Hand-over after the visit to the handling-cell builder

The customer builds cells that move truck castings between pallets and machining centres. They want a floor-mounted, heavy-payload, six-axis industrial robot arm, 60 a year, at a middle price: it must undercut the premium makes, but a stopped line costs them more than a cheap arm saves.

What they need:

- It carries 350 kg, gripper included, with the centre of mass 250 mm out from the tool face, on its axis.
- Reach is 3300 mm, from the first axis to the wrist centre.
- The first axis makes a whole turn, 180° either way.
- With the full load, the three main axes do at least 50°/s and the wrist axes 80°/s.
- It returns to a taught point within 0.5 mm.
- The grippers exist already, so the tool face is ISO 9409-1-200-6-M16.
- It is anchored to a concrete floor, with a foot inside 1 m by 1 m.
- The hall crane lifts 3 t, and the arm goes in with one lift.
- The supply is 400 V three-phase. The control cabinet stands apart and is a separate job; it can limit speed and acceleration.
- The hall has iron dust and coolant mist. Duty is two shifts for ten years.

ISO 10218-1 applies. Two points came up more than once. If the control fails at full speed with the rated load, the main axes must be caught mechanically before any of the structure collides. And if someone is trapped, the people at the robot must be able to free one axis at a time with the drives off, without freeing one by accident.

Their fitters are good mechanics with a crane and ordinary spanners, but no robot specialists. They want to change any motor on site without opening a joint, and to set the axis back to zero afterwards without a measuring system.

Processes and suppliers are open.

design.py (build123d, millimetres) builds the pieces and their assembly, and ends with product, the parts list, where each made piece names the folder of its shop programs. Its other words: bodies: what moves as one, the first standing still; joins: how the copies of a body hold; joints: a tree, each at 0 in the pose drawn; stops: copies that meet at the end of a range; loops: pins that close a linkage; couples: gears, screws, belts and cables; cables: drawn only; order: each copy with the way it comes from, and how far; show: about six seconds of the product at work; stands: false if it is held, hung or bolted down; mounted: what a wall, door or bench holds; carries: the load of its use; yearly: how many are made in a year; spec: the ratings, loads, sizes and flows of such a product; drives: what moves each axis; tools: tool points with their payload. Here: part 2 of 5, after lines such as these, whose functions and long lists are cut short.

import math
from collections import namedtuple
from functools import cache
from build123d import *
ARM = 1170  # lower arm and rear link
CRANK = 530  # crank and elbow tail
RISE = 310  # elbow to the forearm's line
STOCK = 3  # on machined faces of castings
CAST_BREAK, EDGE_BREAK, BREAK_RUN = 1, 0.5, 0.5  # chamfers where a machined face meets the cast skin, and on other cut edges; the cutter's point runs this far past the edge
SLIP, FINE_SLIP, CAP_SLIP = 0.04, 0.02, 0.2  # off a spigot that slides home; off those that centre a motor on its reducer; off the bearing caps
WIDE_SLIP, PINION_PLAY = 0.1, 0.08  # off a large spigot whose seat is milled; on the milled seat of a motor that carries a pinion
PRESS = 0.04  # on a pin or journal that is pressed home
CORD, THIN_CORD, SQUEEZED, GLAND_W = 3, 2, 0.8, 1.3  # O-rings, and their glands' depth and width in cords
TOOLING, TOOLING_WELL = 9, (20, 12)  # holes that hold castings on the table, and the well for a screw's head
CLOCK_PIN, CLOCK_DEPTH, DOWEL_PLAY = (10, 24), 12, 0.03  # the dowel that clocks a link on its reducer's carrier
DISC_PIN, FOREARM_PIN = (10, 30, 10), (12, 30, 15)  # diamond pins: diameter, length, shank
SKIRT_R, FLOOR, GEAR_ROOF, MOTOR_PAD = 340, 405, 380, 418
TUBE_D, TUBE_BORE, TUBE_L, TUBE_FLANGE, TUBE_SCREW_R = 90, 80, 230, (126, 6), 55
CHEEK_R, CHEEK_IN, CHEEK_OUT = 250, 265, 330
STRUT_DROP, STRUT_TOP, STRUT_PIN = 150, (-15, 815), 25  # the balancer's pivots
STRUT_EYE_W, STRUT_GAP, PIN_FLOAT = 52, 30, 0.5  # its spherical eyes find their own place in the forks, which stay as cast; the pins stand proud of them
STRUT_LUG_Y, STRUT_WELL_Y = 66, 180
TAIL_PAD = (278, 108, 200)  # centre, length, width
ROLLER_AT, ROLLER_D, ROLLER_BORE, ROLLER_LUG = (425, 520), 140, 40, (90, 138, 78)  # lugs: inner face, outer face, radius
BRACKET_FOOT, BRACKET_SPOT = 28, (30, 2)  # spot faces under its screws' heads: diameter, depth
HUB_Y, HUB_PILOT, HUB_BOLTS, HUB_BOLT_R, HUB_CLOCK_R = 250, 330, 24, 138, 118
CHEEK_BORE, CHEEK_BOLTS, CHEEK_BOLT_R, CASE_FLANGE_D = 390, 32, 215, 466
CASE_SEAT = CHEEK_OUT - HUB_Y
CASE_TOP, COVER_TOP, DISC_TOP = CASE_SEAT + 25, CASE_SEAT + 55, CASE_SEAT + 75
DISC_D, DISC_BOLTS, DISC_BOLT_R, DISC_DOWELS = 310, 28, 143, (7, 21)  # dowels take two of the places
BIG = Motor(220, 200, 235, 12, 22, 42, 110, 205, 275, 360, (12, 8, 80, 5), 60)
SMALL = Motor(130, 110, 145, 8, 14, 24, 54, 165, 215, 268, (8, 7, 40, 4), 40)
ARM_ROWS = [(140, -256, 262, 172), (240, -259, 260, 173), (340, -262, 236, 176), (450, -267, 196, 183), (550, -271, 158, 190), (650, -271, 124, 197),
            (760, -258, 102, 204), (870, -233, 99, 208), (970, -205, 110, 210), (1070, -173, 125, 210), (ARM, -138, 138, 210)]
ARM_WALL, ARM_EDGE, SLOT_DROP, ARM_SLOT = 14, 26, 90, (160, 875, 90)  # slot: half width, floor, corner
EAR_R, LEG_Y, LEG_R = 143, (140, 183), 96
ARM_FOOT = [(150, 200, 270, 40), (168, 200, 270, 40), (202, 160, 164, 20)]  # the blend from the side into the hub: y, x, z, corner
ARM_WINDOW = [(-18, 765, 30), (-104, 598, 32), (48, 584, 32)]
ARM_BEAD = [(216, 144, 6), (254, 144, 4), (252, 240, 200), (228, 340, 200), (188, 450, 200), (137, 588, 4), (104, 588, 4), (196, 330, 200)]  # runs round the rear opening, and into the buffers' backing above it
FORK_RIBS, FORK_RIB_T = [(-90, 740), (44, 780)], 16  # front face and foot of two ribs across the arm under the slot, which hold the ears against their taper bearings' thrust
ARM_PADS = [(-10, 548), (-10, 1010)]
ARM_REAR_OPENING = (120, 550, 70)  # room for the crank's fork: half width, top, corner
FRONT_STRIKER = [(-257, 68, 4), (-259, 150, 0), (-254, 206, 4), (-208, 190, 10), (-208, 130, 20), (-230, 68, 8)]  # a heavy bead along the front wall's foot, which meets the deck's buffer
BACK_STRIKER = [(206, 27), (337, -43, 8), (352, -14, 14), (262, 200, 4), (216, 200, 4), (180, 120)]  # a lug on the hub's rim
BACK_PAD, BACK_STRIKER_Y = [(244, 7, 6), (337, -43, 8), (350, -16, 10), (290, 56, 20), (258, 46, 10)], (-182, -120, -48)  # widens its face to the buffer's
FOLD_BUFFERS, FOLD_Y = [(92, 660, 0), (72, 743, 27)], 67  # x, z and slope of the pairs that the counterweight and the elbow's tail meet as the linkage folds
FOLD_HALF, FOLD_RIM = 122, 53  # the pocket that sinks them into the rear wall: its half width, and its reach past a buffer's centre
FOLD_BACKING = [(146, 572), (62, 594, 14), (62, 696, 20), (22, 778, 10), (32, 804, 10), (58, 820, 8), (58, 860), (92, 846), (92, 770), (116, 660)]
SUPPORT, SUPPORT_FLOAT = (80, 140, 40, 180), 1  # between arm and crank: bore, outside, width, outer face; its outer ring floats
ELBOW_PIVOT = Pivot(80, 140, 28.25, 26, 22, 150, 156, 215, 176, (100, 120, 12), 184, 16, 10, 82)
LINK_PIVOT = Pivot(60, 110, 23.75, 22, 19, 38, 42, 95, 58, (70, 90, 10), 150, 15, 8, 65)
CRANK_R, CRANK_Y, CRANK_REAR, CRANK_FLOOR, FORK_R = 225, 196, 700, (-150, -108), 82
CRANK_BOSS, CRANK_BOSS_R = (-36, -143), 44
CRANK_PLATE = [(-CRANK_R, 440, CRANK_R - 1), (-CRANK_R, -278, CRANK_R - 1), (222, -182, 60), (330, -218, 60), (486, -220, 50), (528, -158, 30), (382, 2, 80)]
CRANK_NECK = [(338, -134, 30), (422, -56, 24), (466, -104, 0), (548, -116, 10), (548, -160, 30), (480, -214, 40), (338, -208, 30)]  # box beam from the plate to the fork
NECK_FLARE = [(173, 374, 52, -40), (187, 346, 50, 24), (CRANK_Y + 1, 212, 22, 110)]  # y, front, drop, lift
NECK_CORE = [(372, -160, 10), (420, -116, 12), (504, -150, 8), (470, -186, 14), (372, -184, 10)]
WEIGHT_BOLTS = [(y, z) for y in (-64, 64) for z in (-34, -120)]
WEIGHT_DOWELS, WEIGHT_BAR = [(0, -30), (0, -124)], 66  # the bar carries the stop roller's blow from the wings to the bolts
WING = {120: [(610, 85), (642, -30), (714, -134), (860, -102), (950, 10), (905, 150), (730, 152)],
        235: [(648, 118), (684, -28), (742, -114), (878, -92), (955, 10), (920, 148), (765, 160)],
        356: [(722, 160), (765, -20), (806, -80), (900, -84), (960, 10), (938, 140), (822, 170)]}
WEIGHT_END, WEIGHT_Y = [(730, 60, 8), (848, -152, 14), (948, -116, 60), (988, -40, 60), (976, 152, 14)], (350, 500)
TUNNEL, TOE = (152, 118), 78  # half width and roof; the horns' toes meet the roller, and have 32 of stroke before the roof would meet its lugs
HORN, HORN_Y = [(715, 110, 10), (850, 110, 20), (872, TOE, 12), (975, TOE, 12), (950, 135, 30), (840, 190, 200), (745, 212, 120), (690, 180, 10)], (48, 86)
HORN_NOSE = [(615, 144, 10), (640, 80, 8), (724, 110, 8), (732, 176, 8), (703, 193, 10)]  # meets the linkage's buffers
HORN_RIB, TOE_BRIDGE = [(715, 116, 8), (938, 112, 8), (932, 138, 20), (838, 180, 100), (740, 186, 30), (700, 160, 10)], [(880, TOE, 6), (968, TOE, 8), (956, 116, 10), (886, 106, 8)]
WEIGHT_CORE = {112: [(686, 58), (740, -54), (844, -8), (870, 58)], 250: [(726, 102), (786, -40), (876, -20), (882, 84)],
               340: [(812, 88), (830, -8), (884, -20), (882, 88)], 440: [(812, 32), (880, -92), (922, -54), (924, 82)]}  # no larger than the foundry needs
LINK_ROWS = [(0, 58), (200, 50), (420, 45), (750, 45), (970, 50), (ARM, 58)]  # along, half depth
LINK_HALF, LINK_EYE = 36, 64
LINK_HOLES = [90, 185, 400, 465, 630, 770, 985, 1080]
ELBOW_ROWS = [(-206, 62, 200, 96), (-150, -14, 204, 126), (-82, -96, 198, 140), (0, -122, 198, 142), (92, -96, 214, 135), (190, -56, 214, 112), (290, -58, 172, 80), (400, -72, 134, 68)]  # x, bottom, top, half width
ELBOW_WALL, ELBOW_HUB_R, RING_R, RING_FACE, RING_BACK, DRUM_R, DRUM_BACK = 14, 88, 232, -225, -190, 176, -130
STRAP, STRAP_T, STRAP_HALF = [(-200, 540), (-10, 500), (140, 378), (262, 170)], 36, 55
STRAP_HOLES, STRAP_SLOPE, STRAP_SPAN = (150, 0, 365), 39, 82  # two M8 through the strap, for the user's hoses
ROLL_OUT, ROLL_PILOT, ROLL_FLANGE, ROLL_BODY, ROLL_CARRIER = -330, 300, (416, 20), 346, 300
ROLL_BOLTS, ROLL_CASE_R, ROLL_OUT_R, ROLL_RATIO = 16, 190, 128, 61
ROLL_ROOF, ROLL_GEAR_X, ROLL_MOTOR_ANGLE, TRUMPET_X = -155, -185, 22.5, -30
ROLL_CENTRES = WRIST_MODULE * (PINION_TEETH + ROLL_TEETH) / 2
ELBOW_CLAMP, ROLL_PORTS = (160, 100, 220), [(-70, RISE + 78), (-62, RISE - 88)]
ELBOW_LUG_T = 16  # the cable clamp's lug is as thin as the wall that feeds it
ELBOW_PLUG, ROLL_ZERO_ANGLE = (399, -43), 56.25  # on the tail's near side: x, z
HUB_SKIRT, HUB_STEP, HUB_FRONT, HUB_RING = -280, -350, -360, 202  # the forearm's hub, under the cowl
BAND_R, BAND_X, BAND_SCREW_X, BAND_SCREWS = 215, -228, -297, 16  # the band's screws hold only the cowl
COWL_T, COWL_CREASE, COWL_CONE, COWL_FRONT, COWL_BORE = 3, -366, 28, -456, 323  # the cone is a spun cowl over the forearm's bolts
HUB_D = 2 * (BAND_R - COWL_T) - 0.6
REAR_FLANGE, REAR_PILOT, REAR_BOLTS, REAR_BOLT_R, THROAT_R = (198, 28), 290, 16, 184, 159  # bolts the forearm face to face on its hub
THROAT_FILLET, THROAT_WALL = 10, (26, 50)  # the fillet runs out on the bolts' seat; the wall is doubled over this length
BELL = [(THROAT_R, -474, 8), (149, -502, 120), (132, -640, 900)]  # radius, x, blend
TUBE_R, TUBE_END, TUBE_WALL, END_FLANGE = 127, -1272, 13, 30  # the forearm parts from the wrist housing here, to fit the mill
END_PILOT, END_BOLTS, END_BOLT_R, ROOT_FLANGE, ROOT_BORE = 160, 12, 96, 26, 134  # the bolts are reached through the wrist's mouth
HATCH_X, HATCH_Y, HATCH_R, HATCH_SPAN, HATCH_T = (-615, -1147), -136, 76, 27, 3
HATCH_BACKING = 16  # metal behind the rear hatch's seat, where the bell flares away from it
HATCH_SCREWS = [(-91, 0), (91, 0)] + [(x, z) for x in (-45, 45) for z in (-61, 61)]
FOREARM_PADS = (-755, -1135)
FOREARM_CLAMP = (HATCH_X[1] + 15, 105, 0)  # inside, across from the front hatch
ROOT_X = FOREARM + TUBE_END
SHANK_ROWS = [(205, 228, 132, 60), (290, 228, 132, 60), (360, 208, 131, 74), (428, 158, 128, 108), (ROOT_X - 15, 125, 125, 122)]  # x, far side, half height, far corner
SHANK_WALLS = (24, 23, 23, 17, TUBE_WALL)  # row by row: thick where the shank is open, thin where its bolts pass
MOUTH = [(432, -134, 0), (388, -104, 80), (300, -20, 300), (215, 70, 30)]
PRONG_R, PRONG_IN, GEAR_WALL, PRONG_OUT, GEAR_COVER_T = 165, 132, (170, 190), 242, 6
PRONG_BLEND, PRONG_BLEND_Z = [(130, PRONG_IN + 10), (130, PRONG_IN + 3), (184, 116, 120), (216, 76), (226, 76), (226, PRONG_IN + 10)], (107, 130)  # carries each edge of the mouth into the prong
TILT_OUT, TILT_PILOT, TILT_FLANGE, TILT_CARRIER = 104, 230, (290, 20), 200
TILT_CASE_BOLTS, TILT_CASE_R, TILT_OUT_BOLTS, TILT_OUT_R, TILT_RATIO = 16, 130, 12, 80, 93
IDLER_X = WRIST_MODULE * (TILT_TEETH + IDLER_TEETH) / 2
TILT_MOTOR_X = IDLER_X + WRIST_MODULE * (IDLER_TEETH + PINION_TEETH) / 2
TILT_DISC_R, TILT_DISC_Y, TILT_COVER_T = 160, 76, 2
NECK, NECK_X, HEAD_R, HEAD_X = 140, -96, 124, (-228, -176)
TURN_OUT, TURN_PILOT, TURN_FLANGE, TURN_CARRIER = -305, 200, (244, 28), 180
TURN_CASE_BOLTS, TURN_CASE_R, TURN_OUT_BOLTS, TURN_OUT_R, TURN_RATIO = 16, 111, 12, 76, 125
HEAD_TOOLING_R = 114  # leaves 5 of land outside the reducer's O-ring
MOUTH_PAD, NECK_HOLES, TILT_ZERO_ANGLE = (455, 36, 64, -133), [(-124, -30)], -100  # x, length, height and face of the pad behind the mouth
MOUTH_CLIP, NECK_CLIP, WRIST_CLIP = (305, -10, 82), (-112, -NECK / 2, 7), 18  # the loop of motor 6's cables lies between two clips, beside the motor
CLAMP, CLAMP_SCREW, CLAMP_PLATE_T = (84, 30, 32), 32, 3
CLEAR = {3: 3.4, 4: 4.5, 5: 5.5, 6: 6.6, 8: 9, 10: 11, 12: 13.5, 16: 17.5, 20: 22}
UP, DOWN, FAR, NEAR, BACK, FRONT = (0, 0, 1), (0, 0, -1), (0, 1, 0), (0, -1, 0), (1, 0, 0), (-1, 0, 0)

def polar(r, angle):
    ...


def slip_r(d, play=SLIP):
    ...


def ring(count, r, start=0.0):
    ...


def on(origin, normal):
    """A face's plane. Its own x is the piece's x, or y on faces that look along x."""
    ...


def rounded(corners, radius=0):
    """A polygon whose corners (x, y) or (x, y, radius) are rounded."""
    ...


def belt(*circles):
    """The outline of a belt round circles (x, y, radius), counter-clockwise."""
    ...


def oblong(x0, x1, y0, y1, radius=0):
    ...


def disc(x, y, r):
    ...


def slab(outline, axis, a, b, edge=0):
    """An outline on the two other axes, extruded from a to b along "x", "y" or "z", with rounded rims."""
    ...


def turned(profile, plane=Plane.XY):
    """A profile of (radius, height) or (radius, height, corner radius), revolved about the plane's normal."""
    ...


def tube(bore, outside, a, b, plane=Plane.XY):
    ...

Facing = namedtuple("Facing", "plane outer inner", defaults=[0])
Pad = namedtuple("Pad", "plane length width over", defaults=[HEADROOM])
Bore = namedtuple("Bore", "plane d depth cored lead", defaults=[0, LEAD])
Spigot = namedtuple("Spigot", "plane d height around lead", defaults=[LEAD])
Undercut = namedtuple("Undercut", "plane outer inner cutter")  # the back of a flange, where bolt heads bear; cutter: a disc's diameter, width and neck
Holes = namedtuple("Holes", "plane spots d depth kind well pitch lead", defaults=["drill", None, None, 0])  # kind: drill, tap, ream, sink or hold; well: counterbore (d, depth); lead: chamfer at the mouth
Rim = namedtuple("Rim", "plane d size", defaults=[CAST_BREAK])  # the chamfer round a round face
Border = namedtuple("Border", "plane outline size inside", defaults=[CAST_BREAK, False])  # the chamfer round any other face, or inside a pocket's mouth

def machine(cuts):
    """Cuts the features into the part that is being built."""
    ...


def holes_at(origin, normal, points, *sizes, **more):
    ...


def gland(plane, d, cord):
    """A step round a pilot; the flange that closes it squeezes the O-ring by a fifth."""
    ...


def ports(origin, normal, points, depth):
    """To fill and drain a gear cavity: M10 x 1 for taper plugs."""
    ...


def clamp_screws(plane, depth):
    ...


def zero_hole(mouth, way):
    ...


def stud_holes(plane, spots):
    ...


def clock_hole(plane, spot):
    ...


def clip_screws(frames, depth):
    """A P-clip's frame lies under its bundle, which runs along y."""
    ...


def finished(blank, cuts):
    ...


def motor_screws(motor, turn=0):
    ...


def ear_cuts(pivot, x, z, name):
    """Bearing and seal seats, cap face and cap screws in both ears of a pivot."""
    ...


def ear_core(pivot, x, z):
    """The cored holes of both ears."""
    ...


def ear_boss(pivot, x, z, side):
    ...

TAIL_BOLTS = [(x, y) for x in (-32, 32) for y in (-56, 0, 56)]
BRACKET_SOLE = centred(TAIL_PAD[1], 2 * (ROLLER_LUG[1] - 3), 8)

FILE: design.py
BRACKET_CUTS = {
    "tooling holes": Holes(on((TAIL_PAD[0], 0, MOTOR_PAD + BRACKET_FOOT), UP), [(0, -28), (0, 28)], TOOLING, BRACKET_FOOT + 4),
    "foot": Pad(on((TAIL_PAD[0], 0, MOTOR_PAD), DOWN), TAIL_PAD[1] + 24, 2 * ROLLER_LUG[1] + 24),
    "foot edge": Border(on((TAIL_PAD[0], 0, MOTOR_PAD), DOWN), BRACKET_SOLE),
    "screw holes": Holes(on((TAIL_PAD[0], 0, MOTOR_PAD + BRACKET_FOOT), UP), TAIL_BOLTS, CLEAR[16], BRACKET_FOOT + 4, well=BRACKET_SPOT, lead=EDGE_BREAK),
    **{f"{word} pin bore": holes_at((0, side * (ROLLER_LUG[1] - 20), 0), (0, side, 0), [ROLLER_AT], ROLLER_BORE, ROLLER_LUG[1] - ROLLER_LUG[0] - 19, "ream") for side, word in ((-1, "near"), (1, "far"))},
}


@cache
def stop_bracket_casting():
    (inner, outer, r), x0, x1 = ROLLER_LUG, TAIL_PAD[0] - TAIL_PAD[1] / 2, TAIL_PAD[0] + TAIL_PAD[1] / 2
    with BuildPart() as bracket:
        add(slab(Pos(TAIL_PAD[0], 0) * BRACKET_SOLE, "z", MOTOR_PAD - STOCK, MOTOR_PAD + BRACKET_FOOT))
        for side in (-1, 1):
            add(slab(belt((*ROLLER_AT, r), (x0 + 16, MOTOR_PAD + 22, 12), (x1 + 40, MOTOR_PAD + 28, 26)), "y", side * inner, side * outer, 6))
            add(slab(disc(*ROLLER_AT, 34), "y", side * (outer - 20), side * (outer + 5)), mode=Mode.SUBTRACT)
    return bracket.part


def make_stop_bracket():
    return finished(stop_bracket_casting(), BRACKET_CUTS)


# ================================================================ lower arm
HUB_CLOCK = polar(HUB_CLOCK_R, 180 / HUB_BOLTS)


def hub_cuts(side):
    """Where a link bolts to its reducer's carrier."""
    rim, face = on((0, side * (HUB_Y + 6), 0), (0, side, 0)), on((0, side * HUB_Y, 0), (0, side, 0))
    return {"hub rim": Facing(rim, HUB_PILOT + 52, HUB_PILOT - 2 * STOCK),
            "hub seat": Bore(rim, HUB_PILOT, 6, 210),
            "hub bolts": Holes(face, ring(HUB_BOLTS, HUB_BOLT_R), 16, 33, "tap"),
            "hub dowel": clock_hole(face, HUB_CLOCK)}


def hub_face(side):
    """The hub's outline on the reducer's side, as cast."""
    return [(105, HUB_Y - 18, 6), (105, HUB_Y + STOCK), (HUB_PILOT / 2 - STOCK, HUB_Y + STOCK), (HUB_PILOT / 2 - STOCK, HUB_Y + 6 + STOCK), (HUB_PILOT / 2 + 18, HUB_Y + 6 + STOCK)]


def arm_half(z):
    """Half the lower arm's width at z."""
    (z0, *_, a), (z1, *_, b) = next(pair for pair in zip(ARM_ROWS, ARM_ROWS[1:]) if pair[1][0] >= z)
    return round(a + (b - a) * (z - z0) / (z1 - z0))


FOLD_SEATS = [Plane((x, 0, z), x_dir=FAR, z_dir=(polar(1, slope)[0], 0, polar(1, slope)[1])) for x, z, slope in FOLD_BUFFERS]
ARM_CUTS = {
    "tooling holes": Holes(on((0, 18 - HUB_Y, 0), NEAR), ring(6, 51), TOOLING, 25),
    **{f"buffer studs {k + 1}": stud_holes(seat, [(-FOLD_Y, 0), (FOLD_Y, 0)]) for k, seat in enumerate(FOLD_SEATS)},
    **{f"{word} pad holes {k + 1}": holes_at((0, side * (arm_half(z) + 6), 0), (0, side, 0), [(x - CLAMP_SCREW, z), (x + CLAMP_SCREW, z)], 8, depth, "tap")
       for side, word in ((-1, "near"), (1, "far")) for k, ((x, z), depth) in enumerate(zip(ARM_PADS, (24, 60)))},
    **hub_cuts(-1),
    **ear_cuts(ELBOW_PIVOT, 0, ARM, "elbow"),
    "support face": Facing(on((0, SUPPORT[3], 0), FAR), 2 * LEG_R - 4, 122),
    "support seat": Bore(on((0, SUPPORT[3], 0), FAR), SUPPORT[1] + SLIP, SUPPORT[2] + SUPPORT_FLOAT, 122),
    "zero hole": zero_hole((CHEEK_R - 5, -196, 0), BACK),
    **{f"{word} balancer pin": holes_at((0, side * STRUT_WELL_Y, 0), (0, side, 0), [STRUT_TOP], STRUT_PIN, STRUT_WELL_Y - STRUT_GAP, "ream") for side, word in ((-1, "near"), (1, "far"))},
}


def arm_body(inset, rows):
    return Solid.make_loft([(Plane.XY.offset(z) * oblong(front + inset, rear - inset, inset - half, half - inset, ARM_EDGE - inset)).outer_wire() for z, front, rear, half in rows])


def arm_slot(grown):
    """Between the ears; its floor falls toward the front, and at the rear under the elbow's tail."""
    half, floor, corner = ARM_SLOT
    return Solid.make_loft([(Plane.YZ.offset(x) * oblong(-half - grown, half + grown, floor - grown - drop, 1500, corner + grown)).outer_wire() for x, drop in ((-400, SLOT_DROP), (-50, 0), (45, 0), (145, 60))], ruled=True)


def fold_pocket():
    """Both seats of the linkage's buffers, and a relief above them for the elbow's tail."""
    (x0, z0, _), (x1, z1, slope) = FOLD_BUFFERS
    along = polar(FOLD_RIM, 90 + slope)
    crease = z1 - (x0 - x1) / math.tan(math.radians(slope))
    return rounded([(220, z0 - 88), (x0, z0 - FOLD_RIM - 3, 6), (x0, crease), (x1 + along[0], z1 + along[1], 6), (x1, z1 + 61, 8), (x1, 900), (220, 900)])


@cache
def lower_arm_casting():
    (_, floor, corner), w, pivot, (sx, sz) = ARM_SLOT, ARM_WALL, ELBOW_PIVOT, STRUT_TOP
    with BuildPart() as room:
        add(arm_body(w, [(ARM_ROWS[0][0] - 2, *ARM_ROWS[0][1:]), *ARM_ROWS[1:-1]]))
        add(arm_slot(w), mode=Mode.SUBTRACT)
        add(slab(oblong(-400, 400, -300, 300), "z", floor + corner - 15, 1200), mode=Mode.SUBTRACT)
    with BuildPart() as ribs:
        half, top, bend = (size + 2 for size in ARM_REAR_OPENING)
        add(slab(rounded(ARM_BEAD), "y", -HUB_Y, HUB_Y))
        for x, z in FORK_RIBS:
            add(slab(oblong(x, x + FORK_RIB_T, z, floor + corner, 6), "y", -HUB_Y, HUB_Y))
        add(slab(oblong(-half, half, 0, top, bend), "x", 0, 400), mode=Mode.SUBTRACT)
        add(arm_body(w / 2, ARM_ROWS), mode=Mode.INTERSECT)
        add(arm_slot(w / 2), mode=Mode.SUBTRACT)
    with BuildPart() as arm:
        add(arm_body(0, ARM_ROWS))
        add(room.part, mode=Mode.SUBTRACT)
        add(arm_slot(0), mode=Mode.SUBTRACT)
        add(slab(oblong(-ARM_REAR_OPENING[0], ARM_REAR_OPENING[0], 0, *ARM_REAR_OPENING[1:]), "x", 120, 400), mode=Mode.SUBTRACT)
        loft([Plane.XZ.offset(y) * belt((0, 0, CHEEK_R - 14), (x, z, r), (-x, z, r)) for y, x, z, r in ARM_FOOT], ruled=True)
        add(slab(rounded([(-238, 215, 10), (-238, 126, 10), (-105, 100, 80), (-75, -20, 10), (75, -20, 10), (105, 100, 80), (238, 135, 10), (238, 215, 10)]), "y", LEG_Y[0], LEG_Y[1] - 14))
        add(slab(belt((0, 0, LEG_R), (60, 200, 40), (-60, 200, 40)), "y", LEG_Y[0] - 1, LEG_Y[1], 5))
        add(slab(disc(0, 0, LEG_R - 6), "y", SUPPORT[3] - SUPPORT[2] - 10, SUPPORT[3] + STOCK))
        add(slab(rounded([polar(215, 112), polar(215, 82), (*polar(340, 82), 14), (*polar(350, 97), 300), (*polar(340, 112), 14)]), "y", -188, -168, 4))  # rib over the hub
        add(slab(disc(0, 0, 210), "y", -210, -140), mode=Mode.SUBTRACT)
        add(turned([(36, HUB_Y - 42), (36, HUB_Y - 18), *hub_face(-1), (CHEEK_R - 4, 215, 14), (CHEEK_R - 8, 180), (208, 180), (206, 196, 8), (180, HUB_Y - 42, 12)], on((0, 0, 0), NEAR)))
        add(tube(408, 2 * CHEEK_R - 20, 122, 184, on((0, 0, 0), NEAR)) & slab(oblong(-300, 300, 40, 300), "y", -200, 0))  # carries the walls into the hub
        add(slab(rounded([(-252, 270, 6), (-254, 132, 90), (-232, 36, 6), (-200, 50, 6), (-140, 170, 30), (-222, 270, 6)]), "y", -168, -116))
        add(slab(rounded(FRONT_STRIKER), "y", -146, 146))
        add(slab(rounded(FOLD_BACKING), "y", -FOLD_HALF - w, FOLD_HALF + w))
        add(slab(oblong(64, 104, 680, 700), "y", -192, 192))  # ties the backing to the side walls
        add(ribs.part)
        add(slab(fold_pocket(), "y", -FOLD_HALF, FOLD_HALF), mode=Mode.SUBTRACT)
        add(slab(rounded(BACK_STRIKER), "y", *BACK_STRIKER_Y[:2]))
        add(slab(rounded(BACK_PAD), "y", BACK_STRIKER_Y[1] - 1, BACK_STRIKER_Y[2]))
        add(slab(disc(0, 0, 61), "y", 100, 200), mode=Mode.SUBTRACT)
        add(slab(disc(0, 0, SUPPORT[1] / 2 - STOCK), "y", SUPPORT[3] - SUPPORT[2] - SUPPORT_FLOAT + STOCK, 200), mode=Mode.SUBTRACT)
        for side in (-1, 1):
            add(slab(disc(0, ARM, EAR_R), "y", side * pivot.ear_in, side * (pivot.ear_out - 2), 8))
            add(ear_boss(pivot, 0, ARM, side))
            add(turned([(0, STRUT_GAP), (32, STRUT_GAP), (38, 150, 20), (64, 168, 10), (64, 198), (0, 198)], on((sx, 0, sz), (0, side, 0))))
            add(turned([(0, STRUT_WELL_Y), (46, STRUT_WELL_Y, 5), (52, 230), (0, 230)], on((sx, 0, sz), (0, side, 0))), mode=Mode.SUBTRACT)
            add(slab(rounded(ARM_WINDOW), "y", side * 150, side * 230), mode=Mode.SUBTRACT)
            for x, z in ARM_PADS:
                add(slab(oblong(x - 46, x + 46, z - 17, z + 17, 10), "y", side * (arm_half(z) - 6), side * (arm_half(z) + 6)))
        add(ear_core(pivot, 0, ARM), mode=Mode.SUBTRACT)
    return arm.part


def make_lower_arm():
    return finished(lower_arm_casting(), ARM_CUTS)


# ================================================================ crank, counterweight and rear link
CRANK_CUTS = {
    "tooling holes": holes_at((0, HUB_Y, 0), FAR, [polar(207, a) for a in (40, 100, 170, 240, 290)], TOOLING, HUB_Y - CRANK_Y + 1),
    **hub_cuts(1),
    "zero hole": zero_hole((-CRANK_R, (CRANK_Y + HUB_Y) / 2, 0), FRONT),
    **ear_cuts(LINK_PIVOT, CRANK, 0, "link"),
    "journal end": Facing(on((0, SUPPORT[3] - SUPPORT[2], 0), NEAR), SUPPORT[0] + 12, 36),
    "journal": Spigot(on((0, SUPPORT[3] - SUPPORT[2], 0), NEAR), SUPPORT[0] + PRESS, SUPPORT[2], 124),
    "weight seat": Pad(on((CRANK_REAR, 0, -75), BACK), 216, 180),
    "weight bolts": holes_at((CRANK_REAR, 0, 0), BACK, WEIGHT_BOLTS, 20, 41, "tap"),
    "weight dowels": holes_at((CRANK_REAR, 0, 0), BACK, WEIGHT_DOWELS, 16, 20, "ream"),
}


@cache
def crank_casting():
    pivot, (bottom, top), rear, nose = LINK_PIVOT, CRANK_FLOOR, CRANK_REAR + STOCK, SUPPORT[3] - SUPPORT[2] - STOCK
    with BuildPart() as crank:
        add(slab(rounded(CRANK_PLATE), "y", CRANK_Y, HUB_Y, 8))
        add(slab(disc(0, 0, 105), "y", HUB_Y - 18, 300), mode=Mode.SUBTRACT)
        add(turned([(105, HUB_Y - 24), *hub_face(1)[1:], (HUB_PILOT / 2 + 22, HUB_Y - 24)], on((0, 0, 0), FAR)))
        add(turned([(0, nose), (SUPPORT[0] / 2 + STOCK, nose), (SUPPORT[0] / 2 + STOCK, SUPPORT[3] - STOCK), (49, SUPPORT[3] - STOCK), (50, CRANK_Y + 4), (0, CRANK_Y + 4)], on((0, 0, 0), FAR)))
        add(slab(disc(0, 0, 18), "y", 100, 300), mode=Mode.SUBTRACT)
        add(slab(disc(*CRANK_BOSS, CRANK_BOSS_R), "y", 150, CRANK_Y + 8, 6))  # hollow boss
        add(slab(disc(*CRANK_BOSS, 18), "y", 140, 180), mode=Mode.SUBTRACT)
        add(slab(oblong(470, rear - 6, -88, 88), "z", bottom, top, 6))
        add(slab(rounded(CRANK_NECK), "y", -84, HUB_Y - 10))
        loft([Plane.XZ.offset(-y) * belt((front, -112 - drop, 40), (400, -168, 44), (420, -104, 44), (front + 12, -104 + lift, 40)) for y, front, drop, lift in NECK_FLARE], ruled=True)
        add(slab(rounded(NECK_CORE), "y", -100, CRANK_Y - 8), mode=Mode.SUBTRACT)
        for side in (-1, 1):
            add(slab(belt((CRANK, 0, FORK_R), (470, bottom + 22, 14), (rear - 24, bottom + 22, 14), (rear - 24, -14, 14)), "y", side * pivot.ear_in, side * (pivot.ear_out - 3), 6))
            add(ear_boss(pivot, CRANK, 0, side))
        add(slab(oblong(-95, 95, bottom - 4, 4, 12), "x", CRANK_REAR - 42, rear))
        add(ear_core(pivot, CRANK, 0), mode=Mode.SUBTRACT)
    return crank.part


def make_crank():
    return finished(crank_casting(), CRANK_CUTS)


WEIGHT_CUTS = {
    "seat": Pad(on((CRANK_REAR, 0, -75), FRONT), 200, 190),
    "dowels": holes_at((CRANK_REAR, 0, 0), FRONT, WEIGHT_DOWELS, 16.03, 24, "ream"),
    "bolts": holes_at((CRANK_REAR + WEIGHT_BAR, 0, 0), BACK, WEIGHT_BOLTS, CLEAR[20], WEIGHT_BAR + 1, well=(33, 2)),
}


@cache
def counterweight_casting():
    (tunnel, roof), bar = TUNNEL, CRANK_REAR + WEIGHT_BAR
    with BuildPart() as half:
        loft([Plane.XZ.offset(-y) * rounded(points, 30) for y, points in WING.items()])
        add(slab(rounded(WEIGHT_END), "y", *WEIGHT_Y, 8))
        add(slab(rounded(HORN), "y", *HORN_Y, 8))
        add(slab(rounded(HORN_NOSE), "y", 44, 135))
        add(slab(rounded(HORN_RIB), "y", 70, tunnel + 24))
        add(slab(oblong(bar, 1100, -250, roof, 20), "y", HORN_Y[1], tunnel), mode=Mode.SUBTRACT)
        loft([Plane.XZ.offset(-y) * rounded(points, 14) for y, points in WEIGHT_CORE.items()], ruled=True, mode=Mode.SUBTRACT)
    with BuildPart() as weight:
        add(half.part)
        mirror(half.part, about=Plane.XZ)
        add(slab(rounded(TOE_BRIDGE), "y", -60, 60))
        add(slab(oblong(CRANK_REAR, bar, -152, 2, 6), "y", -104, 104))
        add(slab(rounded([(CRANK_REAR, 2, 6), (CRANK_REAR, -96, 20), (736, -152, 8), (bar, -152, 6), (bar, 2, 6)]), "y", -tunnel + 4, tunnel - 4))  # its ends are cut back to pass motor 1 in an overrun
        add(slab(oblong(-96, 96, -148, -2, 10), "x", CRANK_REAR - STOCK, CRANK_REAR + 5))
    return weight.part


def make_counterweight():
    return finished(counterweight_casting(), WEIGHT_CUTS)


LINK_CUTS = {"harness holes": holes_at((0, -LINK_HALF, 0), NEAR, [(0, z) for z in LINK_HOLES], 8, 2 * LINK_HALF + 1, "tap")}
for z, end in ((0, "lower"), (ARM, "upper")):
    LINK_CUTS |= {f"{end} eye near face": Facing(on((0, -LINK_PIVOT.hub, z), NEAR), 2 * LINK_EYE + 6, LINK_PIVOT.pin - 2 * STOCK),
                  f"{end} eye bore": Bore(on((0, -LINK_PIVOT.hub, z), NEAR), LINK_PIVOT.pin + SLIP, 2 * LINK_PIVOT.hub + 1, LINK_PIVOT.pin - 2 * STOCK),
                  f"{end} eye far face": Facing(on((0, LINK_PIVOT.hub, z), FAR), 2 * LINK_EYE + 6, LINK_PIVOT.pin - 2 * STOCK)}
    LINK_CUTS |= {f"{end} eye {word} edge": Rim(LINK_CUTS[f"{end} eye {word} face"].plane, 2 * (LINK_EYE - 2)) for word in ("near", "far")}


def link_section(half, depth):
    """Across the link: front and back lean in from the parting."""
    return rounded([(-depth, 0), (2 - depth, -half, 8), (depth - 2, -half, 8), (depth, 0), (depth - 2, half, 8), (2 - depth, half, 8)])


@cache
def link_form():
    reach = LINK_PIVOT.hub + STOCK
    with BuildPart() as link:
        loft([Plane.XY.offset(z) * link_section(LINK_HALF, depth) for z, depth in LINK_ROWS], ruled=True)
        for z in (0, ARM):
            add(turned([(0, -reach), (LINK_EYE - 2, -reach, 3), (LINK_EYE, 0), (LINK_EYE - 2, reach, 3), (0, reach)], on((0, 0, z), FAR)))
    return link.part


def link_cores():
    """A channel open to the rear, and the two eyes."""
    return [slab(oblong(-29, 130, 120, ARM - 120, 30), "y", -22, 22, 6)] + [slab(disc(0, z, LINK_PIVOT.pin / 2 - STOCK), "y", -70, 70) for z in (0, ARM)]


def make_rear_link():
    with BuildPart() as link:
        add(link_form())
        add(link_cores(), mode=Mode.SUBTRACT)
        machine(LINK_CUTS)
    return link.part


# ================================================================ elbow housing
ROLL_MOTOR = (polar(ROLL_CENTRES, ROLL_MOTOR_ANGLE)[0], RISE + polar(ROLL_CENTRES, ROLL_MOTOR_ANGLE)[1])
ROLL_FACE, ROLL_PAD = on((RING_FACE, 0, RISE), FRONT), on((DRUM_BACK, *ROLL_MOTOR), BACK)
ROLL_CASE_SPOTS = ring(ROLL_BOLTS, ROLL_CASE_R, 180 / ROLL_BOLTS - ROLL_MOTOR_ANGLE)
ROLL_ZERO, ROLL_CLOCK = Vector(0, *polar(1, ROLL_ZERO_ANGLE)), polar(ROLL_OUT_R, 180 / ROLL_BOLTS)
ELBOW_CUTS = {
    "tooling holes": Holes(ROLL_FACE, [polar(221, a) for a in (22, 158, 200, 232)], TOOLING, 38),
    **ear_cuts(LINK_PIVOT, CRANK, 0, "link"),
    "reducer face": Facing(ROLL_FACE, ROLL_FLANGE[0] + 10, ROLL_PILOT - 2 * STOCK),
    "reducer seat": Bore(ROLL_FACE, ROLL_PILOT, 22, 250),
    "seal seat": Bore(on((ROLL_ROOF, 0, RISE), FRONT), 110, 13, TUBE_D + 8),
    "reducer bolts": Holes(ROLL_FACE, ROLL_CASE_SPOTS, 12, 23, "tap"),
    "motor face": Pad(ROLL_PAD, SMALL.square + 4, SMALL.square + 4),
    "motor pilot": Bore(ROLL_PAD, SMALL.pilot + PINION_PLAY, 5, 82, 0),
    "motor gland": gland(ROLL_PAD, SMALL.pilot, THIN_CORD),
    "motor screws": Holes(ROLL_PAD, motor_screws(SMALL), 8, 13.5, "tap"),
    "grease ports": ports((DRUM_BACK - 1, 0, 0), BACK, ROLL_PORTS, DRUM_BACK - ROLL_ROOF),
    "clamp screws": clamp_screws(Plane(ELBOW_CLAMP, x_dir=FAR, z_dir=UP), ELBOW_LUG_T + 2),
    "zero hole": zero_hole(Vector((RING_FACE + RING_BACK) / 2, 0, RISE) + ROLL_ZERO * RING_R, ROLL_ZERO),
    "strap holes": Holes(Plane(STRAP_HOLES).rotated((0, 90 - STRAP_SLOPE, 0)), [(-STRAP_SPAN / 2, 0), (STRAP_SPAN / 2, 0)], 8, STRAP_T + 3, "tap"),
    "vent": ports((0, 3 - LINK_PIVOT.ear_out, 0), NEAR, [ELBOW_PLUG], 12),
}
for side, word in ((-1, "near"), (1, "far")):
    boss = on((0, side * ELBOW_PIVOT.hub, 0), (0, side, 0))
    ELBOW_CUTS |= {f"{word} hub face": Facing(boss, 190, ELBOW_PIVOT.pin - 2 * STOCK), f"{word} hub edge": Rim(boss, 2 * ELBOW_HUB_R),
                   f"{word} hub bore": Bore(boss, ELBOW_PIVOT.pin + SLIP, 66, ELBOW_PIVOT.pin - 2 * STOCK)}


def elbow_body(inset, rows):
    return Solid.make_loft([(Plane.YZ.offset(x) * oblong(inset - half, half - inset, bottom + inset * 1.3, top - inset * 1.1, 34 - inset)).outer_wire() for x, bottom, top, half in rows])

@cache
def elbow_housing_casting():
    pivot, axis, w, hub = LINK_PIVOT, on((0, 0, RISE), BACK), ELBOW_WALL, ELBOW_PIVOT.hub + STOCK
    with BuildPart() as room:
        add(elbow_body(w, [(ELBOW_ROWS[0][0] + 20, 44, 200, 104), *ELBOW_ROWS[1:-1], (ELBOW_ROWS[-1][0] - w, *ELBOW_ROWS[-1][1:])]))
    with BuildPart() as strap:
        with BuildSketch(Plane.XZ.offset(-STRAP_HALF)):
            with BuildLine():
                outer = Spline(*STRAP)
                inner = Spline(*[outer @ t + Vector((outer % t).Y, -(outer % t).X) * STRAP_T for t in (0, 0.25, 0.5, 0.75, 1)])
                Line(outer @ 0, inner @ 0)
                Line(outer @ 1, inner @ 1)
            make_face()
        extrude(amount=2 * STRAP_HALF)
        fillet([e for e in strap.edges() if e.length > 200], 9)
    with BuildPart() as elbow:
        add(elbow_body(0, ELBOW_ROWS))
        add(strap.part)
        add(slab(Pos(*ELBOW_CLAMP[:2]) * oblong(-17, 17, -43, 43, 6), "z", ELBOW_CLAMP[2] - ELBOW_LUG_T, ELBOW_CLAMP[2]))
        for side in (-1, 1):
            add(slab(belt((CRANK, 0, FORK_R + 4), (385, 100, 44), (385, -36, 40)), "y", side * pivot.ear_in, side * (pivot.ear_out - 3), 10))
            add(ear_boss(pivot, CRANK, 0, side))
        add(room.part, mode=Mode.SUBTRACT)
        add(turned([(0, RING_FACE - STOCK), (ROLL_FLANGE[0] / 2 + 1, RING_FACE - STOCK), (ROLL_FLANGE[0] / 2 + 3, RING_FACE + 2), (RING_R, RING_FACE + 2, 4), (RING_R, RING_BACK, 8), (DRUM_R, RING_BACK, 16), (DRUM_R - 6, DRUM_BACK - 1, 24), (0, DRUM_BACK - 1)], axis))
        add(slab(oblong(-STRAP_HALF - 4, STRAP_HALF + 4, RISE + 195, RISE + 246, 8), "x", RING_FACE + 4, -140))  # pad on the crown
        add(slab(Pos(*ROLL_MOTOR) * oblong(-SMALL.square / 2, SMALL.square / 2, -SMALL.square / 2, SMALL.square / 2, 12), "x", RING_BACK - 10, DRUM_BACK + STOCK))
        add(slab(disc(-6, RISE, 74), "x", DRUM_BACK - 14, TRUMPET_X, 10))  # leads the harness into the axis
        add(turned([(0, -hub), (ELBOW_HUB_R, -hub), (ELBOW_HUB_R, -118, 8), (62, -100, 14), (62, 100, 14), (ELBOW_HUB_R, 118, 8), (ELBOW_HUB_R, hub), (0, hub)], on((0, 0, 0), FAR)))
        core = ELBOW_PIVOT.pin / 2 - STOCK
        add(turned([(0, -170), (core, -170), (core, -88), (core + 6, -84), (core + 6, 84), (core, 88), (core, 170), (0, 170)], on((0, 0, 0), FAR)), mode=Mode.SUBTRACT)
        add(turned([(0, -240), (ROLL_PILOT / 2 - STOCK, -240), (ROLL_PILOT / 2 - STOCK, RING_FACE + 22 - STOCK), (125, RING_FACE + 22 - STOCK), (125, ROLL_ROOF, 4), (TUBE_D / 2 + 4, ROLL_ROOF), (TUBE_D / 2 + 4, TRUMPET_X + 5), (0, TRUMPET_X + 5)], axis), mode=Mode.SUBTRACT)
        add(turned([(0, -78), (20, -78), (20, -63), (41, -63), (41, 10), (0, 10)], ROLL_PAD), mode=Mode.SUBTRACT)
        add(slab(rounded([(230, -90), (700, -90), (700, 200), (440, 200), (420, 70, 30), (230, -20, 20)]), "y", -pivot.ear_in, pivot.ear_in), mode=Mode.SUBTRACT)  # the link's slot
        add(slab(oblong(-85, 20, -55, 55, 30), "z", 160, 230), mode=Mode.SUBTRACT)  # core window
        add(ear_core(pivot, CRANK, 0), mode=Mode.SUBTRACT)
    return elbow.part


def make_elbow_housing():
    return finished(elbow_housing_casting(), ELBOW_CUTS)


# ================================================================ forearm, about its own axis
def radial(r, k):
    way = Vector(0, *polar(1, 360 * k / BAND_SCREWS))
    return Plane(Vector(BAND_SCREW_X, 0, 0) + way * r, x_dir=BACK, z_dir=way)


ROLL_AXIS = Plane((0, 0, 0), x_dir=DOWN, z_dir=BACK)
END_SPOTS, END_DOWEL = ring(END_BOLTS, END_BOLT_R, 180 / END_BOLTS), [(END_BOLT_R, 0)]
REAR_SPOTS, REAR_DOWEL = ring(REAR_BOLTS, REAR_BOLT_R), [polar(REAR_BOLT_R, 180 / REAR_BOLTS)]
REAR_FACE, REAR_SEAT, END_FACE = on((HUB_STEP, 0, 0), BACK), on((HUB_STEP - REAR_FLANGE[1], 0, 0), FRONT), on((TUBE_END, 0, 0), FRONT)
FOREARM_CUTS = {
    "tooling holes": Holes(END_FACE.offset(STOCK), ring(6, END_BOLT_R)[1:], TOOLING, END_FLANGE + 6, "hold", TOOLING_WELL),
    "rear face": Facing(REAR_FACE, 2 * REAR_FLANGE[0] + 8, REAR_PILOT - 2 * STOCK),
    "rear pilot": Bore(REAR_FACE, REAR_PILOT, HUB_STEP - HUB_FRONT + 2, REAR_PILOT - 2 * STOCK),
    "rear bolt seats": Undercut(REAR_SEAT, 2 * REAR_FLANGE[0] + 8, 2 * (THROAT_R + THROAT_FILLET), (90, 8, 24)),
    "rear bolts": Holes(REAR_FACE, REAR_SPOTS, CLEAR[12], REAR_FLANGE[1] + STOCK),
    "rear dowel": Holes(REAR_FACE, REAR_DOWEL, FOREARM_PIN[0] + DOWEL_PLAY, 17, "ream"),
    "end face": Facing(END_FACE, 2 * TUBE_R + 8, END_PILOT - 2 * STOCK),
    "end pilot": Bore(END_FACE, END_PILOT, END_FLANGE + 1, END_PILOT - 2 * STOCK),
    "end bolts": Holes(END_FACE, END_SPOTS, 12, END_FLANGE + 1, "tap"),
    "end dowel": Holes(END_FACE, END_DOWEL, 10 + DOWEL_PLAY, END_FLANGE + 1, "ream"),
    **{f"hatch face {k + 1}": Pad(on((x, HATCH_Y, 0), NEAR), 2 * (HATCH_R + HATCH_SPAN) + 8, 2 * HATCH_R + 8, 16) for k, x in enumerate(HATCH_X)},
    **{f"hatch screws {k + 1}": Holes(on((x, HATCH_Y, 0), NEAR), HATCH_SCREWS, 6, 12, "tap") for k, x in enumerate(HATCH_X)},
    "clamp screws": clamp_screws(Plane((FOREARM_CLAMP[0], TUBE_R, 0), x_dir=UP, z_dir=FAR), TUBE_R - FOREARM_CLAMP[1] + 1),
    "pad holes": Holes(on((0, 0, TUBE_R + 12), UP), [(x, y) for x in FOREARM_PADS for y in (-18, 18)], 8, 14, "tap"),
}


def hatch(r):
    return belt((-HATCH_SPAN, 0, r), (HATCH_SPAN, 0, r))


@cache
def forearm_casting():
    seat, inner, back, front = REAR_PILOT / 2 - STOCK, TUBE_END + END_FLANGE, HUB_STEP + STOCK, HUB_STEP - REAR_FLANGE[1] - STOCK
    land, throat, backing = THROAT_R + THROAT_FILLET + 0.5, THROAT_R - THROAT_WALL[0], HATCH_Y + HATCH_BACKING
    with BuildPart() as room:
        add(turned([(0, -120), (seat, -120), (seat, HUB_FRONT - 8), (throat, front, 10), (throat, front - THROAT_WALL[1], 60), *[(r - TUBE_WALL - 1, x + 3, blend) for r, x, blend in BELL[1:]],
                    (TUBE_R - TUBE_WALL, inner, 4), (END_PILOT / 2 - STOCK, inner), (END_PILOT / 2 - STOCK, TUBE_END - 90), (0, TUBE_END - 90)], ROLL_AXIS))
        add(slab(rounded([(front - 30, -THROAT_R), (front - 30, -throat - 5), (BELL[0][1], backing, 80), (BELL[2][1] - 40, backing), (BELL[2][1] - 40, -THROAT_R)]), "z", -THROAT_R, THROAT_R), mode=Mode.SUBTRACT)
    with BuildPart() as form:
        add(turned([(0, back), (REAR_FLANGE[0], back), (REAR_FLANGE[0], front), (land + STOCK, front), (land, front + STOCK), (THROAT_R, front + STOCK, THROAT_FILLET), *BELL, (TUBE_R, TUBE_END - STOCK), (0, TUBE_END - STOCK)], ROLL_AXIS))
        for x in HATCH_X:
            extrude(Plane.XZ.offset(70) * (Pos(x, 0) * hatch(HATCH_R + 2.5)), amount=STOCK - HATCH_Y - 70, dir=NEAR, taper=2)
        for x in FOREARM_PADS:
            add(slab(oblong(x - 26, x + 26, -34, 34, 10), "z", TUBE_R - 10, TUBE_R + 12))
        add(room.part, mode=Mode.SUBTRACT)
        for x in HATCH_X:
            add(slab(Pos(x, 0) * hatch(HATCH_R - 24), "y", HATCH_Y - 40, -40), mode=Mode.SUBTRACT)
        add(slab(Pos(FOREARM_CLAMP[0], 0) * oblong(-17, 17, -43, 43, 6), "y", FOREARM_CLAMP[1], TUBE_R - 10))
    return form.part


def make_forearm():
    return finished(forearm_casting(), FOREARM_CUTS)


HUB_BACK, HUB_NOSE, HUB_FACE = on((HUB_SKIRT, 0, 0), BACK), on((HUB_FRONT, 0, 0), FRONT), on((HUB_STEP, 0, 0), FRONT)
DRUM_CUTS = {
    "tooling holes": Holes(HUB_FACE.offset(STOCK), ring(4, 163, 45 - 180 / REAR_BOLTS), TOOLING, 32, "hold", TOOLING_WELL),
    "skirt end": Facing(HUB_BACK, HUB_D + 20, 386),
    "carrier seat": Bore(on((ROLL_OUT + 6, 0, 0), BACK), ROLL_CARRIER, 6, 196),
    "carrier seat gland": Bore(on((ROLL_OUT, 0, 0), BACK), HUB_RING + 2 * CORD, SQUEEZED * CORD, 188, 0),  # open inward; its wall centres the O-ring
    "carrier dowel": clock_hole(on((ROLL_OUT, 0, 0), BACK), ROLL_CLOCK),
    "nose": Facing(HUB_NOSE, REAR_PILOT + 12, TUBE_D - 2 * STOCK),
    "nose pilot": Spigot(HUB_NOSE, 2 * slip_r(REAR_PILOT, WIDE_SLIP), HUB_STEP - HUB_FRONT, REAR_PILOT + 40),
    "forearm face": Facing(HUB_FACE, HUB_D + 12, REAR_PILOT + 40),
    "outside": Spigot(HUB_FACE, HUB_D, HUB_SKIRT - HUB_STEP + 1, HUB_D + 36),
    "tube seat": Bore(HUB_NOSE, TUBE_D + 0.1, ROLL_OUT - HUB_FRONT - 1, TUBE_D - 2 * STOCK, 0),
    "tube gland": gland(HUB_NOSE, TUBE_D, THIN_CORD),
    "tube screws": Holes(HUB_NOSE, ring(4, TUBE_SCREW_R, 45), 6, 13, "tap"),
    "carrier bolts": Holes(HUB_NOSE, ring(ROLL_BOLTS, ROLL_OUT_R), CLEAR[12], ROLL_OUT - HUB_FRONT + 5, well=(20, 5)),
    "forearm bolts": Holes(HUB_FACE, REAR_SPOTS, 12, 24, "tap"),
    "forearm dowel": holes_at(HUB_FACE.origin, FRONT, REAR_DOWEL, FOREARM_PIN[0], FOREARM_PIN[2], "ream"),
    "zero hole": zero_hole(Vector(BAND_SCREW_X, 0, 0) + ROLL_ZERO * HUB_D / 2, ROLL_ZERO),
    **{f"band screw {k + 1}": Holes(radial(HUB_D / 2, k), [(0, 0)], 8, 15, "tap") for k in range(BAND_SCREWS)},
}


@cache
def forearm_hub_casting():
    r, skirt, step, nose, bore = HUB_D / 2 + STOCK, HUB_SKIRT + STOCK, HUB_STEP - STOCK, HUB_FRONT - STOCK, TUBE_D / 2 - STOCK
    return turned([(bore, nose), (REAR_PILOT / 2 + STOCK - 0.3, nose), (REAR_PILOT / 2 + STOCK, step), (r, step), (r - 1.6, skirt), (196, skirt), (ROLL_BODY / 2 + 5, ROLL_OUT + 6, 4),
                   (ROLL_CARRIER / 2 - STOCK, ROLL_OUT + 6), (ROLL_CARRIER / 2 - STOCK - 0.2, ROLL_OUT + STOCK), (98, ROLL_OUT + STOCK), (97, ROLL_OUT - 3), (bore, ROLL_OUT - 3), (bore - 0.6, step)], on((0, 0, 0), BACK))


def make_forearm_hub():
    return finished(forearm_hub_casting(), DRUM_CUTS)


COWL_CUTS = {"zero hole": Holes(DRUM_CUTS["zero hole"].plane.offset(BAND_R - HUB_D / 2), [(0, 0)], 9, COWL_T + 1),
             **{f"screw hole {k + 1}": Holes(radial(BAND_R, k), [(0, 0)], CLEAR[8], COWL_T + 1) for k in range(BAND_SCREWS)}}


def cowl_line(depth):
    """Radius, x and corner radius, from the lip to the rim, at a depth under the outer skin."""
    r, crease, front = BAND_R - depth, COWL_CREASE + depth * math.tan(math.radians(COWL_CONE / 2)), COWL_FRONT + depth
    return [(COWL_BORE / 2, front), (r - (crease - front) * math.tan(math.radians(COWL_CONE)), front, 3 * COWL_T - depth), (r, crease, 30 - depth), (r, BAND_X)]


def make_cowl():
    """Covers the axis 4 reducer and the forearm's bolts; it carries no load."""
    return finished(turned(cowl_line(0) + cowl_line(COWL_T)[::-1], on((0, 0, 0), BACK)), COWL_CUTS)


# ================================================================ wrist
GEAR_COVER_SCREWS = [polar(146, a) for a in (80, 113, 146, 180, 214, 247, 280)] + [(x, s * z) for x, z in ((110, 132), (195, 118), (290, 100), (362, 52)) for s in (-1, 1)]
GREASE_PORTS = [(188, -72), (188, 72)]
ROOT_FACE, TILT_FACE, TILT_PAD = on((ROOT_X, 0, 0), BACK), on((0, PRONG_IN, 0), NEAR), on((TILT_MOTOR_X, GEAR_WALL[0], 0), NEAR)
ROOT_SEAT, TILT_ZERO, TILT_CLOCK, TURN_CLOCK = on((ROOT_X - ROOT_FLANGE, 0, 0), FRONT), polar(1, TILT_ZERO_ANGLE), polar(TILT_OUT_R, 180 / TILT_OUT_BOLTS), (TURN_OUT_R, 0)
WRIST_CLIPS = [Plane(at, x_dir=UP, z_dir=NEAR).location for at in (MOUTH_CLIP, NECK_CLIP)]


def tilt_zero(r, y):
    way = Vector(TILT_ZERO[0], 0, TILT_ZERO[1])
    return zero_hole(way * r + Vector(0, y, 0), way)


TILT_BOSS = TILT_FLANGE[0] + 6
WRIST_CUTS = {
    "grease ports": ports((0, PRONG_IN + 2, 0), NEAR, GREASE_PORTS, GEAR_WALL[1] - PRONG_IN),
    "spigot end": Facing(ROOT_FACE.offset(8), END_PILOT + 12, ROOT_BORE),
    "spigot": Spigot(ROOT_FACE.offset(8), 2 * slip_r(END_PILOT, WIDE_SLIP), 8, 2 * TUBE_R + 8),
    "root bolt seats": Undercut(ROOT_SEAT, 2 * END_BOLT_R + 28, ROOT_BORE - 2, (125, 8, 32)),
    "root bolts": Holes(ROOT_FACE, END_SPOTS, CLEAR[12], ROOT_FLANGE + STOCK),
    "root dowel": Holes(ROOT_FACE, END_DOWEL, 10, 12, "ream"),
    "reducer face": Facing(TILT_FACE, TILT_FLANGE[0] + 14, TILT_PILOT - 2 * STOCK),
    "reducer face edge": Rim(TILT_FACE, TILT_BOSS),
    "reducer seat": Bore(TILT_FACE, TILT_PILOT, GEAR_WALL[1] - PRONG_IN + 1, TILT_PILOT - 2 * STOCK),
    "reducer bolts": Holes(TILT_FACE, ring(TILT_CASE_BOLTS, TILT_CASE_R), 10, 24, "tap"),
    "motor face": Pad(TILT_PAD, SMALL.square + 4, SMALL.square + 4),
    "motor pilot": Bore(TILT_PAD, SMALL.pilot + PINION_PLAY, 5, 82, 0),
    "motor gland": gland(TILT_PAD, SMALL.pilot, THIN_CORD),
    "motor screws": Holes(TILT_PAD, motor_screws(SMALL), 8, 18.5, "tap"),
    "cover face": Pad(on((116, PRONG_OUT, 0), FAR), 580, 350),
    "axle face": Facing(on((IDLER_X, GEAR_WALL[1], 0), FAR), 50),
    "axle seat": Holes(on((IDLER_X, GEAR_WALL[1], 0), FAR), [(0, 0)], 20, 27, "ream"),
    "cover screws": holes_at((0, PRONG_OUT, 0), FAR, GEAR_COVER_SCREWS, 6, 15, "tap"),
    "clip screw": clip_screws([(WRIST_CLIP, WRIST_CLIPS[0])], 13),
    "pad holes": holes_at((0, MOUTH_PAD[3], 0), NEAR, [(MOUTH_PAD[0], z) for z in (-18, 18)], 6, 10, "tap"),
    "zero hole": tilt_zero(PRONG_R, PRONG_IN + 18),
}


def prong(inset=0):
    return belt((0, 0, PRONG_R - inset), (280, 0, 118 - inset))


def gear_room():
    return belt((0, 0, 122), (IDLER_X, -4, 99), (TILT_MOTOR_X, 0, 50), (IDLER_X, 4, 99))


def shank(insets, rows):
    """The lip behind the mouth stays as thin as the tube, so that the cutter reaches the motor's face."""
    sections = []
    for inset, (x, far, half, corner) in zip(insets, rows):
        near = min(inset, TUBE_WALL) - TUBE_R + 2 * (half < TUBE_R)
        outline = [(near, inset - half, 122 - inset), (far - inset, inset - half, corner - inset), (far - inset, half - inset, corner - inset), (near, half - inset, 122 - inset)]
        sections.append((Plane.YZ.offset(x) * rounded(outline)).outer_wire())
    return Solid.make_loft(sections)


@cache
def wrist_housing_casting():
    wall, floor = GEAR_WALL
    with BuildPart() as room:
        add(shank(SHANK_WALLS, [(SHANK_ROWS[0][0] - 2, *SHANK_ROWS[0][1:]), *SHANK_ROWS[1:]]))
        add(slab(oblong(100, 600, wall - STOCK, 300), "z", -200, 200), mode=Mode.SUBTRACT)
        add(slab(oblong(100, SHANK_ROWS[0][0] + 8, PRONG_IN - 4, 300), "z", -200, 200), mode=Mode.SUBTRACT)
    with BuildPart() as housing:
        add(shank([0] * len(SHANK_ROWS), SHANK_ROWS))
        add(slab(rounded([*MOUTH, (SHANK_ROWS[0][0] - 4, 125), (100, 125), (100, -160), (MOUTH[0][0], -160)]), "z", -200, 200), mode=Mode.SUBTRACT)
        add(slab(prong(), "y", PRONG_IN + 2, PRONG_OUT + STOCK, 6))
        add(room.part, mode=Mode.SUBTRACT)
        for side in (-1, 1):
            add(slab(rounded(PRONG_BLEND), "z", side * PRONG_BLEND_Z[0], side * PRONG_BLEND_Z[1]))
        add(slab(disc(0, 0, TILT_BOSS / 2), "y", PRONG_IN - STOCK, PRONG_IN + 6))
        add(turned([(ROOT_BORE / 2, -ROOT_FLANGE - STOCK), (TUBE_R - 4, -ROOT_FLANGE - STOCK), (TUBE_R, 8 - ROOT_FLANGE), (TUBE_R, STOCK), (END_PILOT / 2 + STOCK, STOCK), (END_PILOT / 2 + STOCK, 8 + STOCK), (ROOT_BORE / 2, 8 + STOCK)], ROOT_FACE))
        add(slab(Pos(MOUTH_PAD[0], 0) * oblong(-MOUTH_PAD[1] / 2, MOUTH_PAD[1] / 2, -MOUTH_PAD[2] / 2, MOUTH_PAD[2] / 2, 8), "y", MOUTH_PAD[3], 10 - TUBE_R))
        add(slab(Pos(MOUTH_CLIP[0], MOUTH_CLIP[2]) * oblong(-11, 11, 7, 36, 6), "y", MOUTH_CLIP[1], -MOUTH_CLIP[1]))
        add(slab(gear_room(), "y", floor, 300), mode=Mode.SUBTRACT)
        add(slab(oblong(126, 200, -56, 56, 14), "y", PRONG_IN + 34, floor + 1), mode=Mode.SUBTRACT)
        add(slab(belt((IDLER_X, 0, 21), (198, 0, 12)), "y", PRONG_IN + 20, floor - 1))
        add(slab(disc(IDLER_X, 0, 21), "y", floor - 5, floor + STOCK))
        for x, z in moved(motor_screws(SMALL), TILT_MOTOR_X, 0):
            if x < TILT_MOTOR_X:
                add(slab(disc(x, z, 11), "y", floor - 5, floor + 6))  # keeps the screw's hole out of the grease
        add(slab(disc(0, 0, TILT_PILOT / 2 - STOCK), "y", 100, floor + 1), mode=Mode.SUBTRACT)
        add(slab(disc(TILT_MOTOR_X, 0, 41), "y", 160, floor + 1), mode=Mode.SUBTRACT)
    return housing.part


def make_wrist_housing():
    return finished(wrist_housing_casting(), WRIST_CUTS)


TILT_COVER_SCREWS = [polar(136, a) for a in (-112, -45, 45, 112)]
TURN_FACE, TURN_PAD, DISC_BACK = on((HEAD_X[0], 0, 0), FRONT), on((NECK_X, 0, 0), BACK), on((0, TILT_OUT + 4, 0), FAR)
BODY_CUTS = {
    "cover screws": holes_at((0, TILT_DISC_Y, 0), NEAR, TILT_COVER_SCREWS, 6, 13, "tap"),
    "tooling holes": Holes(TURN_FACE.offset(STOCK), [polar(HEAD_TOOLING_R, a) for a in (90, 180, 270)], CLEAR[6], 80),
    "disc rim": Facing(DISC_BACK, TILT_CARRIER + 36, 110),
    "carrier seat": Bore(DISC_BACK, TILT_CARRIER, 4, 110),
    "carrier bolts": Holes(DISC_BACK.offset(-4), ring(TILT_OUT_BOLTS, TILT_OUT_R), 12, TILT_OUT - TILT_DISC_Y + 1, "tap"),
    "carrier dowel": clock_hole(DISC_BACK.offset(-4), TILT_CLOCK),
    "clip screw": clip_screws([(WRIST_CLIP, WRIST_CLIPS[1])], 13),
    "neck holes": holes_at((0, -NECK / 2, 0), NEAR, NECK_HOLES, 6, 10, "tap"),
    "tilt zero hole": tilt_zero(TILT_DISC_R, TILT_DISC_Y + 14),
    "turn zero hole": zero_hole((HEAD_X[0] + 12, HEAD_R, 0), FAR),
    "reducer face": Facing(TURN_FACE, 2 * HEAD_R + 8, TURN_PILOT - 2 * STOCK),
    "reducer seat": Bore(TURN_FACE, TURN_PILOT, 40, TURN_PILOT - 2 * STOCK),
    "reducer bolts": Holes(TURN_FACE, ring(TURN_CASE_BOLTS, TURN_CASE_R, 180 / TURN_CASE_BOLTS), 8, 20, "tap"),
    "motor face": Pad(TURN_PAD, SMALL.square + 2, NECK + 20),
    "motor pilot": Bore(TURN_PAD, SMALL.pilot, 5, 54),
    "seal seat": Bore(TURN_PAD.offset(-5), 62, 14, 54),
    "motor screws": Holes(TURN_PAD, motor_screws(SMALL), 8, 13.5, "tap"),
    **{f"grease port {k + 1}": ports((0, 0, side * NECK / 2), (0, 0, side), [(NECK_X - 46, 0)], 19) for k, side in enumerate((-1, 1))},
}


@cache
def wrist_body_casting():
    half = NECK / 2
    with BuildPart() as body:
        add(turned([(0, HEAD_X[0] - STOCK), (HEAD_R, HEAD_X[0] - STOCK), (HEAD_R, HEAD_X[1] - 14, 26), (78, HEAD_X[1] + 14, 10), (60, HEAD_X[1] + 18), (0, HEAD_X[1] + 18)], on((0, 0, 0), BACK)))
        add(slab(oblong(-half, TILT_OUT - 6, -half, half, 14), "x", HEAD_X[1] - 4, NECK_X - 1))
        add(slab(oblong(-SMALL.square / 2, SMALL.square / 2, -SMALL.square / 2, SMALL.square / 2, 12), "x", NECK_X - 5, NECK_X + STOCK))
        add(turned([(0, TILT_DISC_Y), (TILT_DISC_R, TILT_DISC_Y, 2), (TILT_DISC_R, TILT_OUT + 2, 6), (TILT_CARRIER / 2 + 16, TILT_OUT + 2), (TILT_CARRIER / 2 + 14, TILT_OUT + 4 + STOCK), (55, TILT_OUT + 4 + STOCK), (53, TILT_OUT - 4), (0, TILT_OUT - 4)], on((0, 0, 0), FAR)))
        add(turned([(0, -240), (TURN_PILOT / 2 - STOCK, -240), (TURN_PILOT / 2 - STOCK, HEAD_X[0] + 42), (54, HEAD_X[0] + 44, 10), (52, NECK_X - 26, 10), (27, NECK_X - 22), (27, -80), (0, -80)], on((0, 0, 0), BACK)), mode=Mode.SUBTRACT)
        add(slab(oblong(0, 74, -40, 40, 14), "x", HEAD_X[0] + 30, NECK_X - 24), mode=Mode.SUBTRACT)
    return body.part


def make_wrist_body():
    return finished(wrist_body_casting(), BODY_CUTS)


# ================================================================ shoulder covers; z runs outward from the hub's face
COVER_PORTS = [polar(178, a) for a in (-62, 20)]
COVER_FACE, COVER_PARTING = on((0, 0, COVER_TOP), UP), COVER_TOP - 8
DISC_SCREWS, DISC_PINS = ([spot for k, spot in enumerate(ring(DISC_BOLTS, DISC_BOLT_R)) if (k in DISC_DOWELS) == pinned] for pinned in (False, True))
COVER_CUTS = {
    "grease ports": ports(COVER_FACE.origin, UP, COVER_PORTS, 24),
    "skirt end": Facing(on((0, 0, CASE_SEAT + 1), DOWN), 2 * CHEEK_R + 8, CASE_FLANGE_D - 2 * STOCK),
    "skirt edge": Rim(on((0, 0, CASE_SEAT + 1), DOWN), 2 * (CHEEK_R - 1)),
    "flange seat": Bore(on((0, 0, CASE_SEAT + 1), DOWN), CASE_FLANGE_D, CASE_TOP - CASE_SEAT - 1, 380),
    "pilot": Bore(on((0, 0, CASE_TOP + 5), DOWN), BIG.pilot, COVER_TOP - CASE_TOP - 4, BIG.pilot - 2 * STOCK - 2, 0),
    "disc face": Facing(COVER_FACE, DISC_D + 14, BIG.pilot - 2 * STOCK),
    "disc gland": gland(COVER_FACE, BIG.pilot, CORD),
    "disc screws": Holes(COVER_FACE, DISC_SCREWS, 10, 13, "tap"),
    "disc dowels": Holes(COVER_FACE, DISC_PINS, DISC_PIN[0], DISC_PIN[2], "ream"),
    "bolts": Holes(COVER_FACE, ring(CHEEK_BOLTS, CHEEK_BOLT_R), CLEAR[16], 34, well=(26, 16), lead=EDGE_BREAK),
}


@cache
def reducer_cover_casting():
    low, seat, bore = CASE_SEAT + 1 - STOCK, CASE_FLANGE_D / 2 - STOCK, BIG.pilot / 2 - STOCK
    return turned([(bore, COVER_TOP + STOCK), (DISC_D / 2 + 2, COVER_TOP + STOCK), (DISC_D / 2 + 4, COVER_TOP), (CHEEK_R - 0.3, COVER_TOP, 7), (CHEEK_R, COVER_PARTING), (CHEEK_R - 1.2, low), (seat, low),
                   (seat - 0.8, CASE_TOP - STOCK, 2), (191, CASE_TOP - STOCK), (188, CASE_TOP + 7, 3), (bore, CASE_TOP + 7), (bore - 0.4, COVER_PARTING)])


def make_reducer_cover():
    return finished(reducer_cover_casting(), COVER_CUTS)
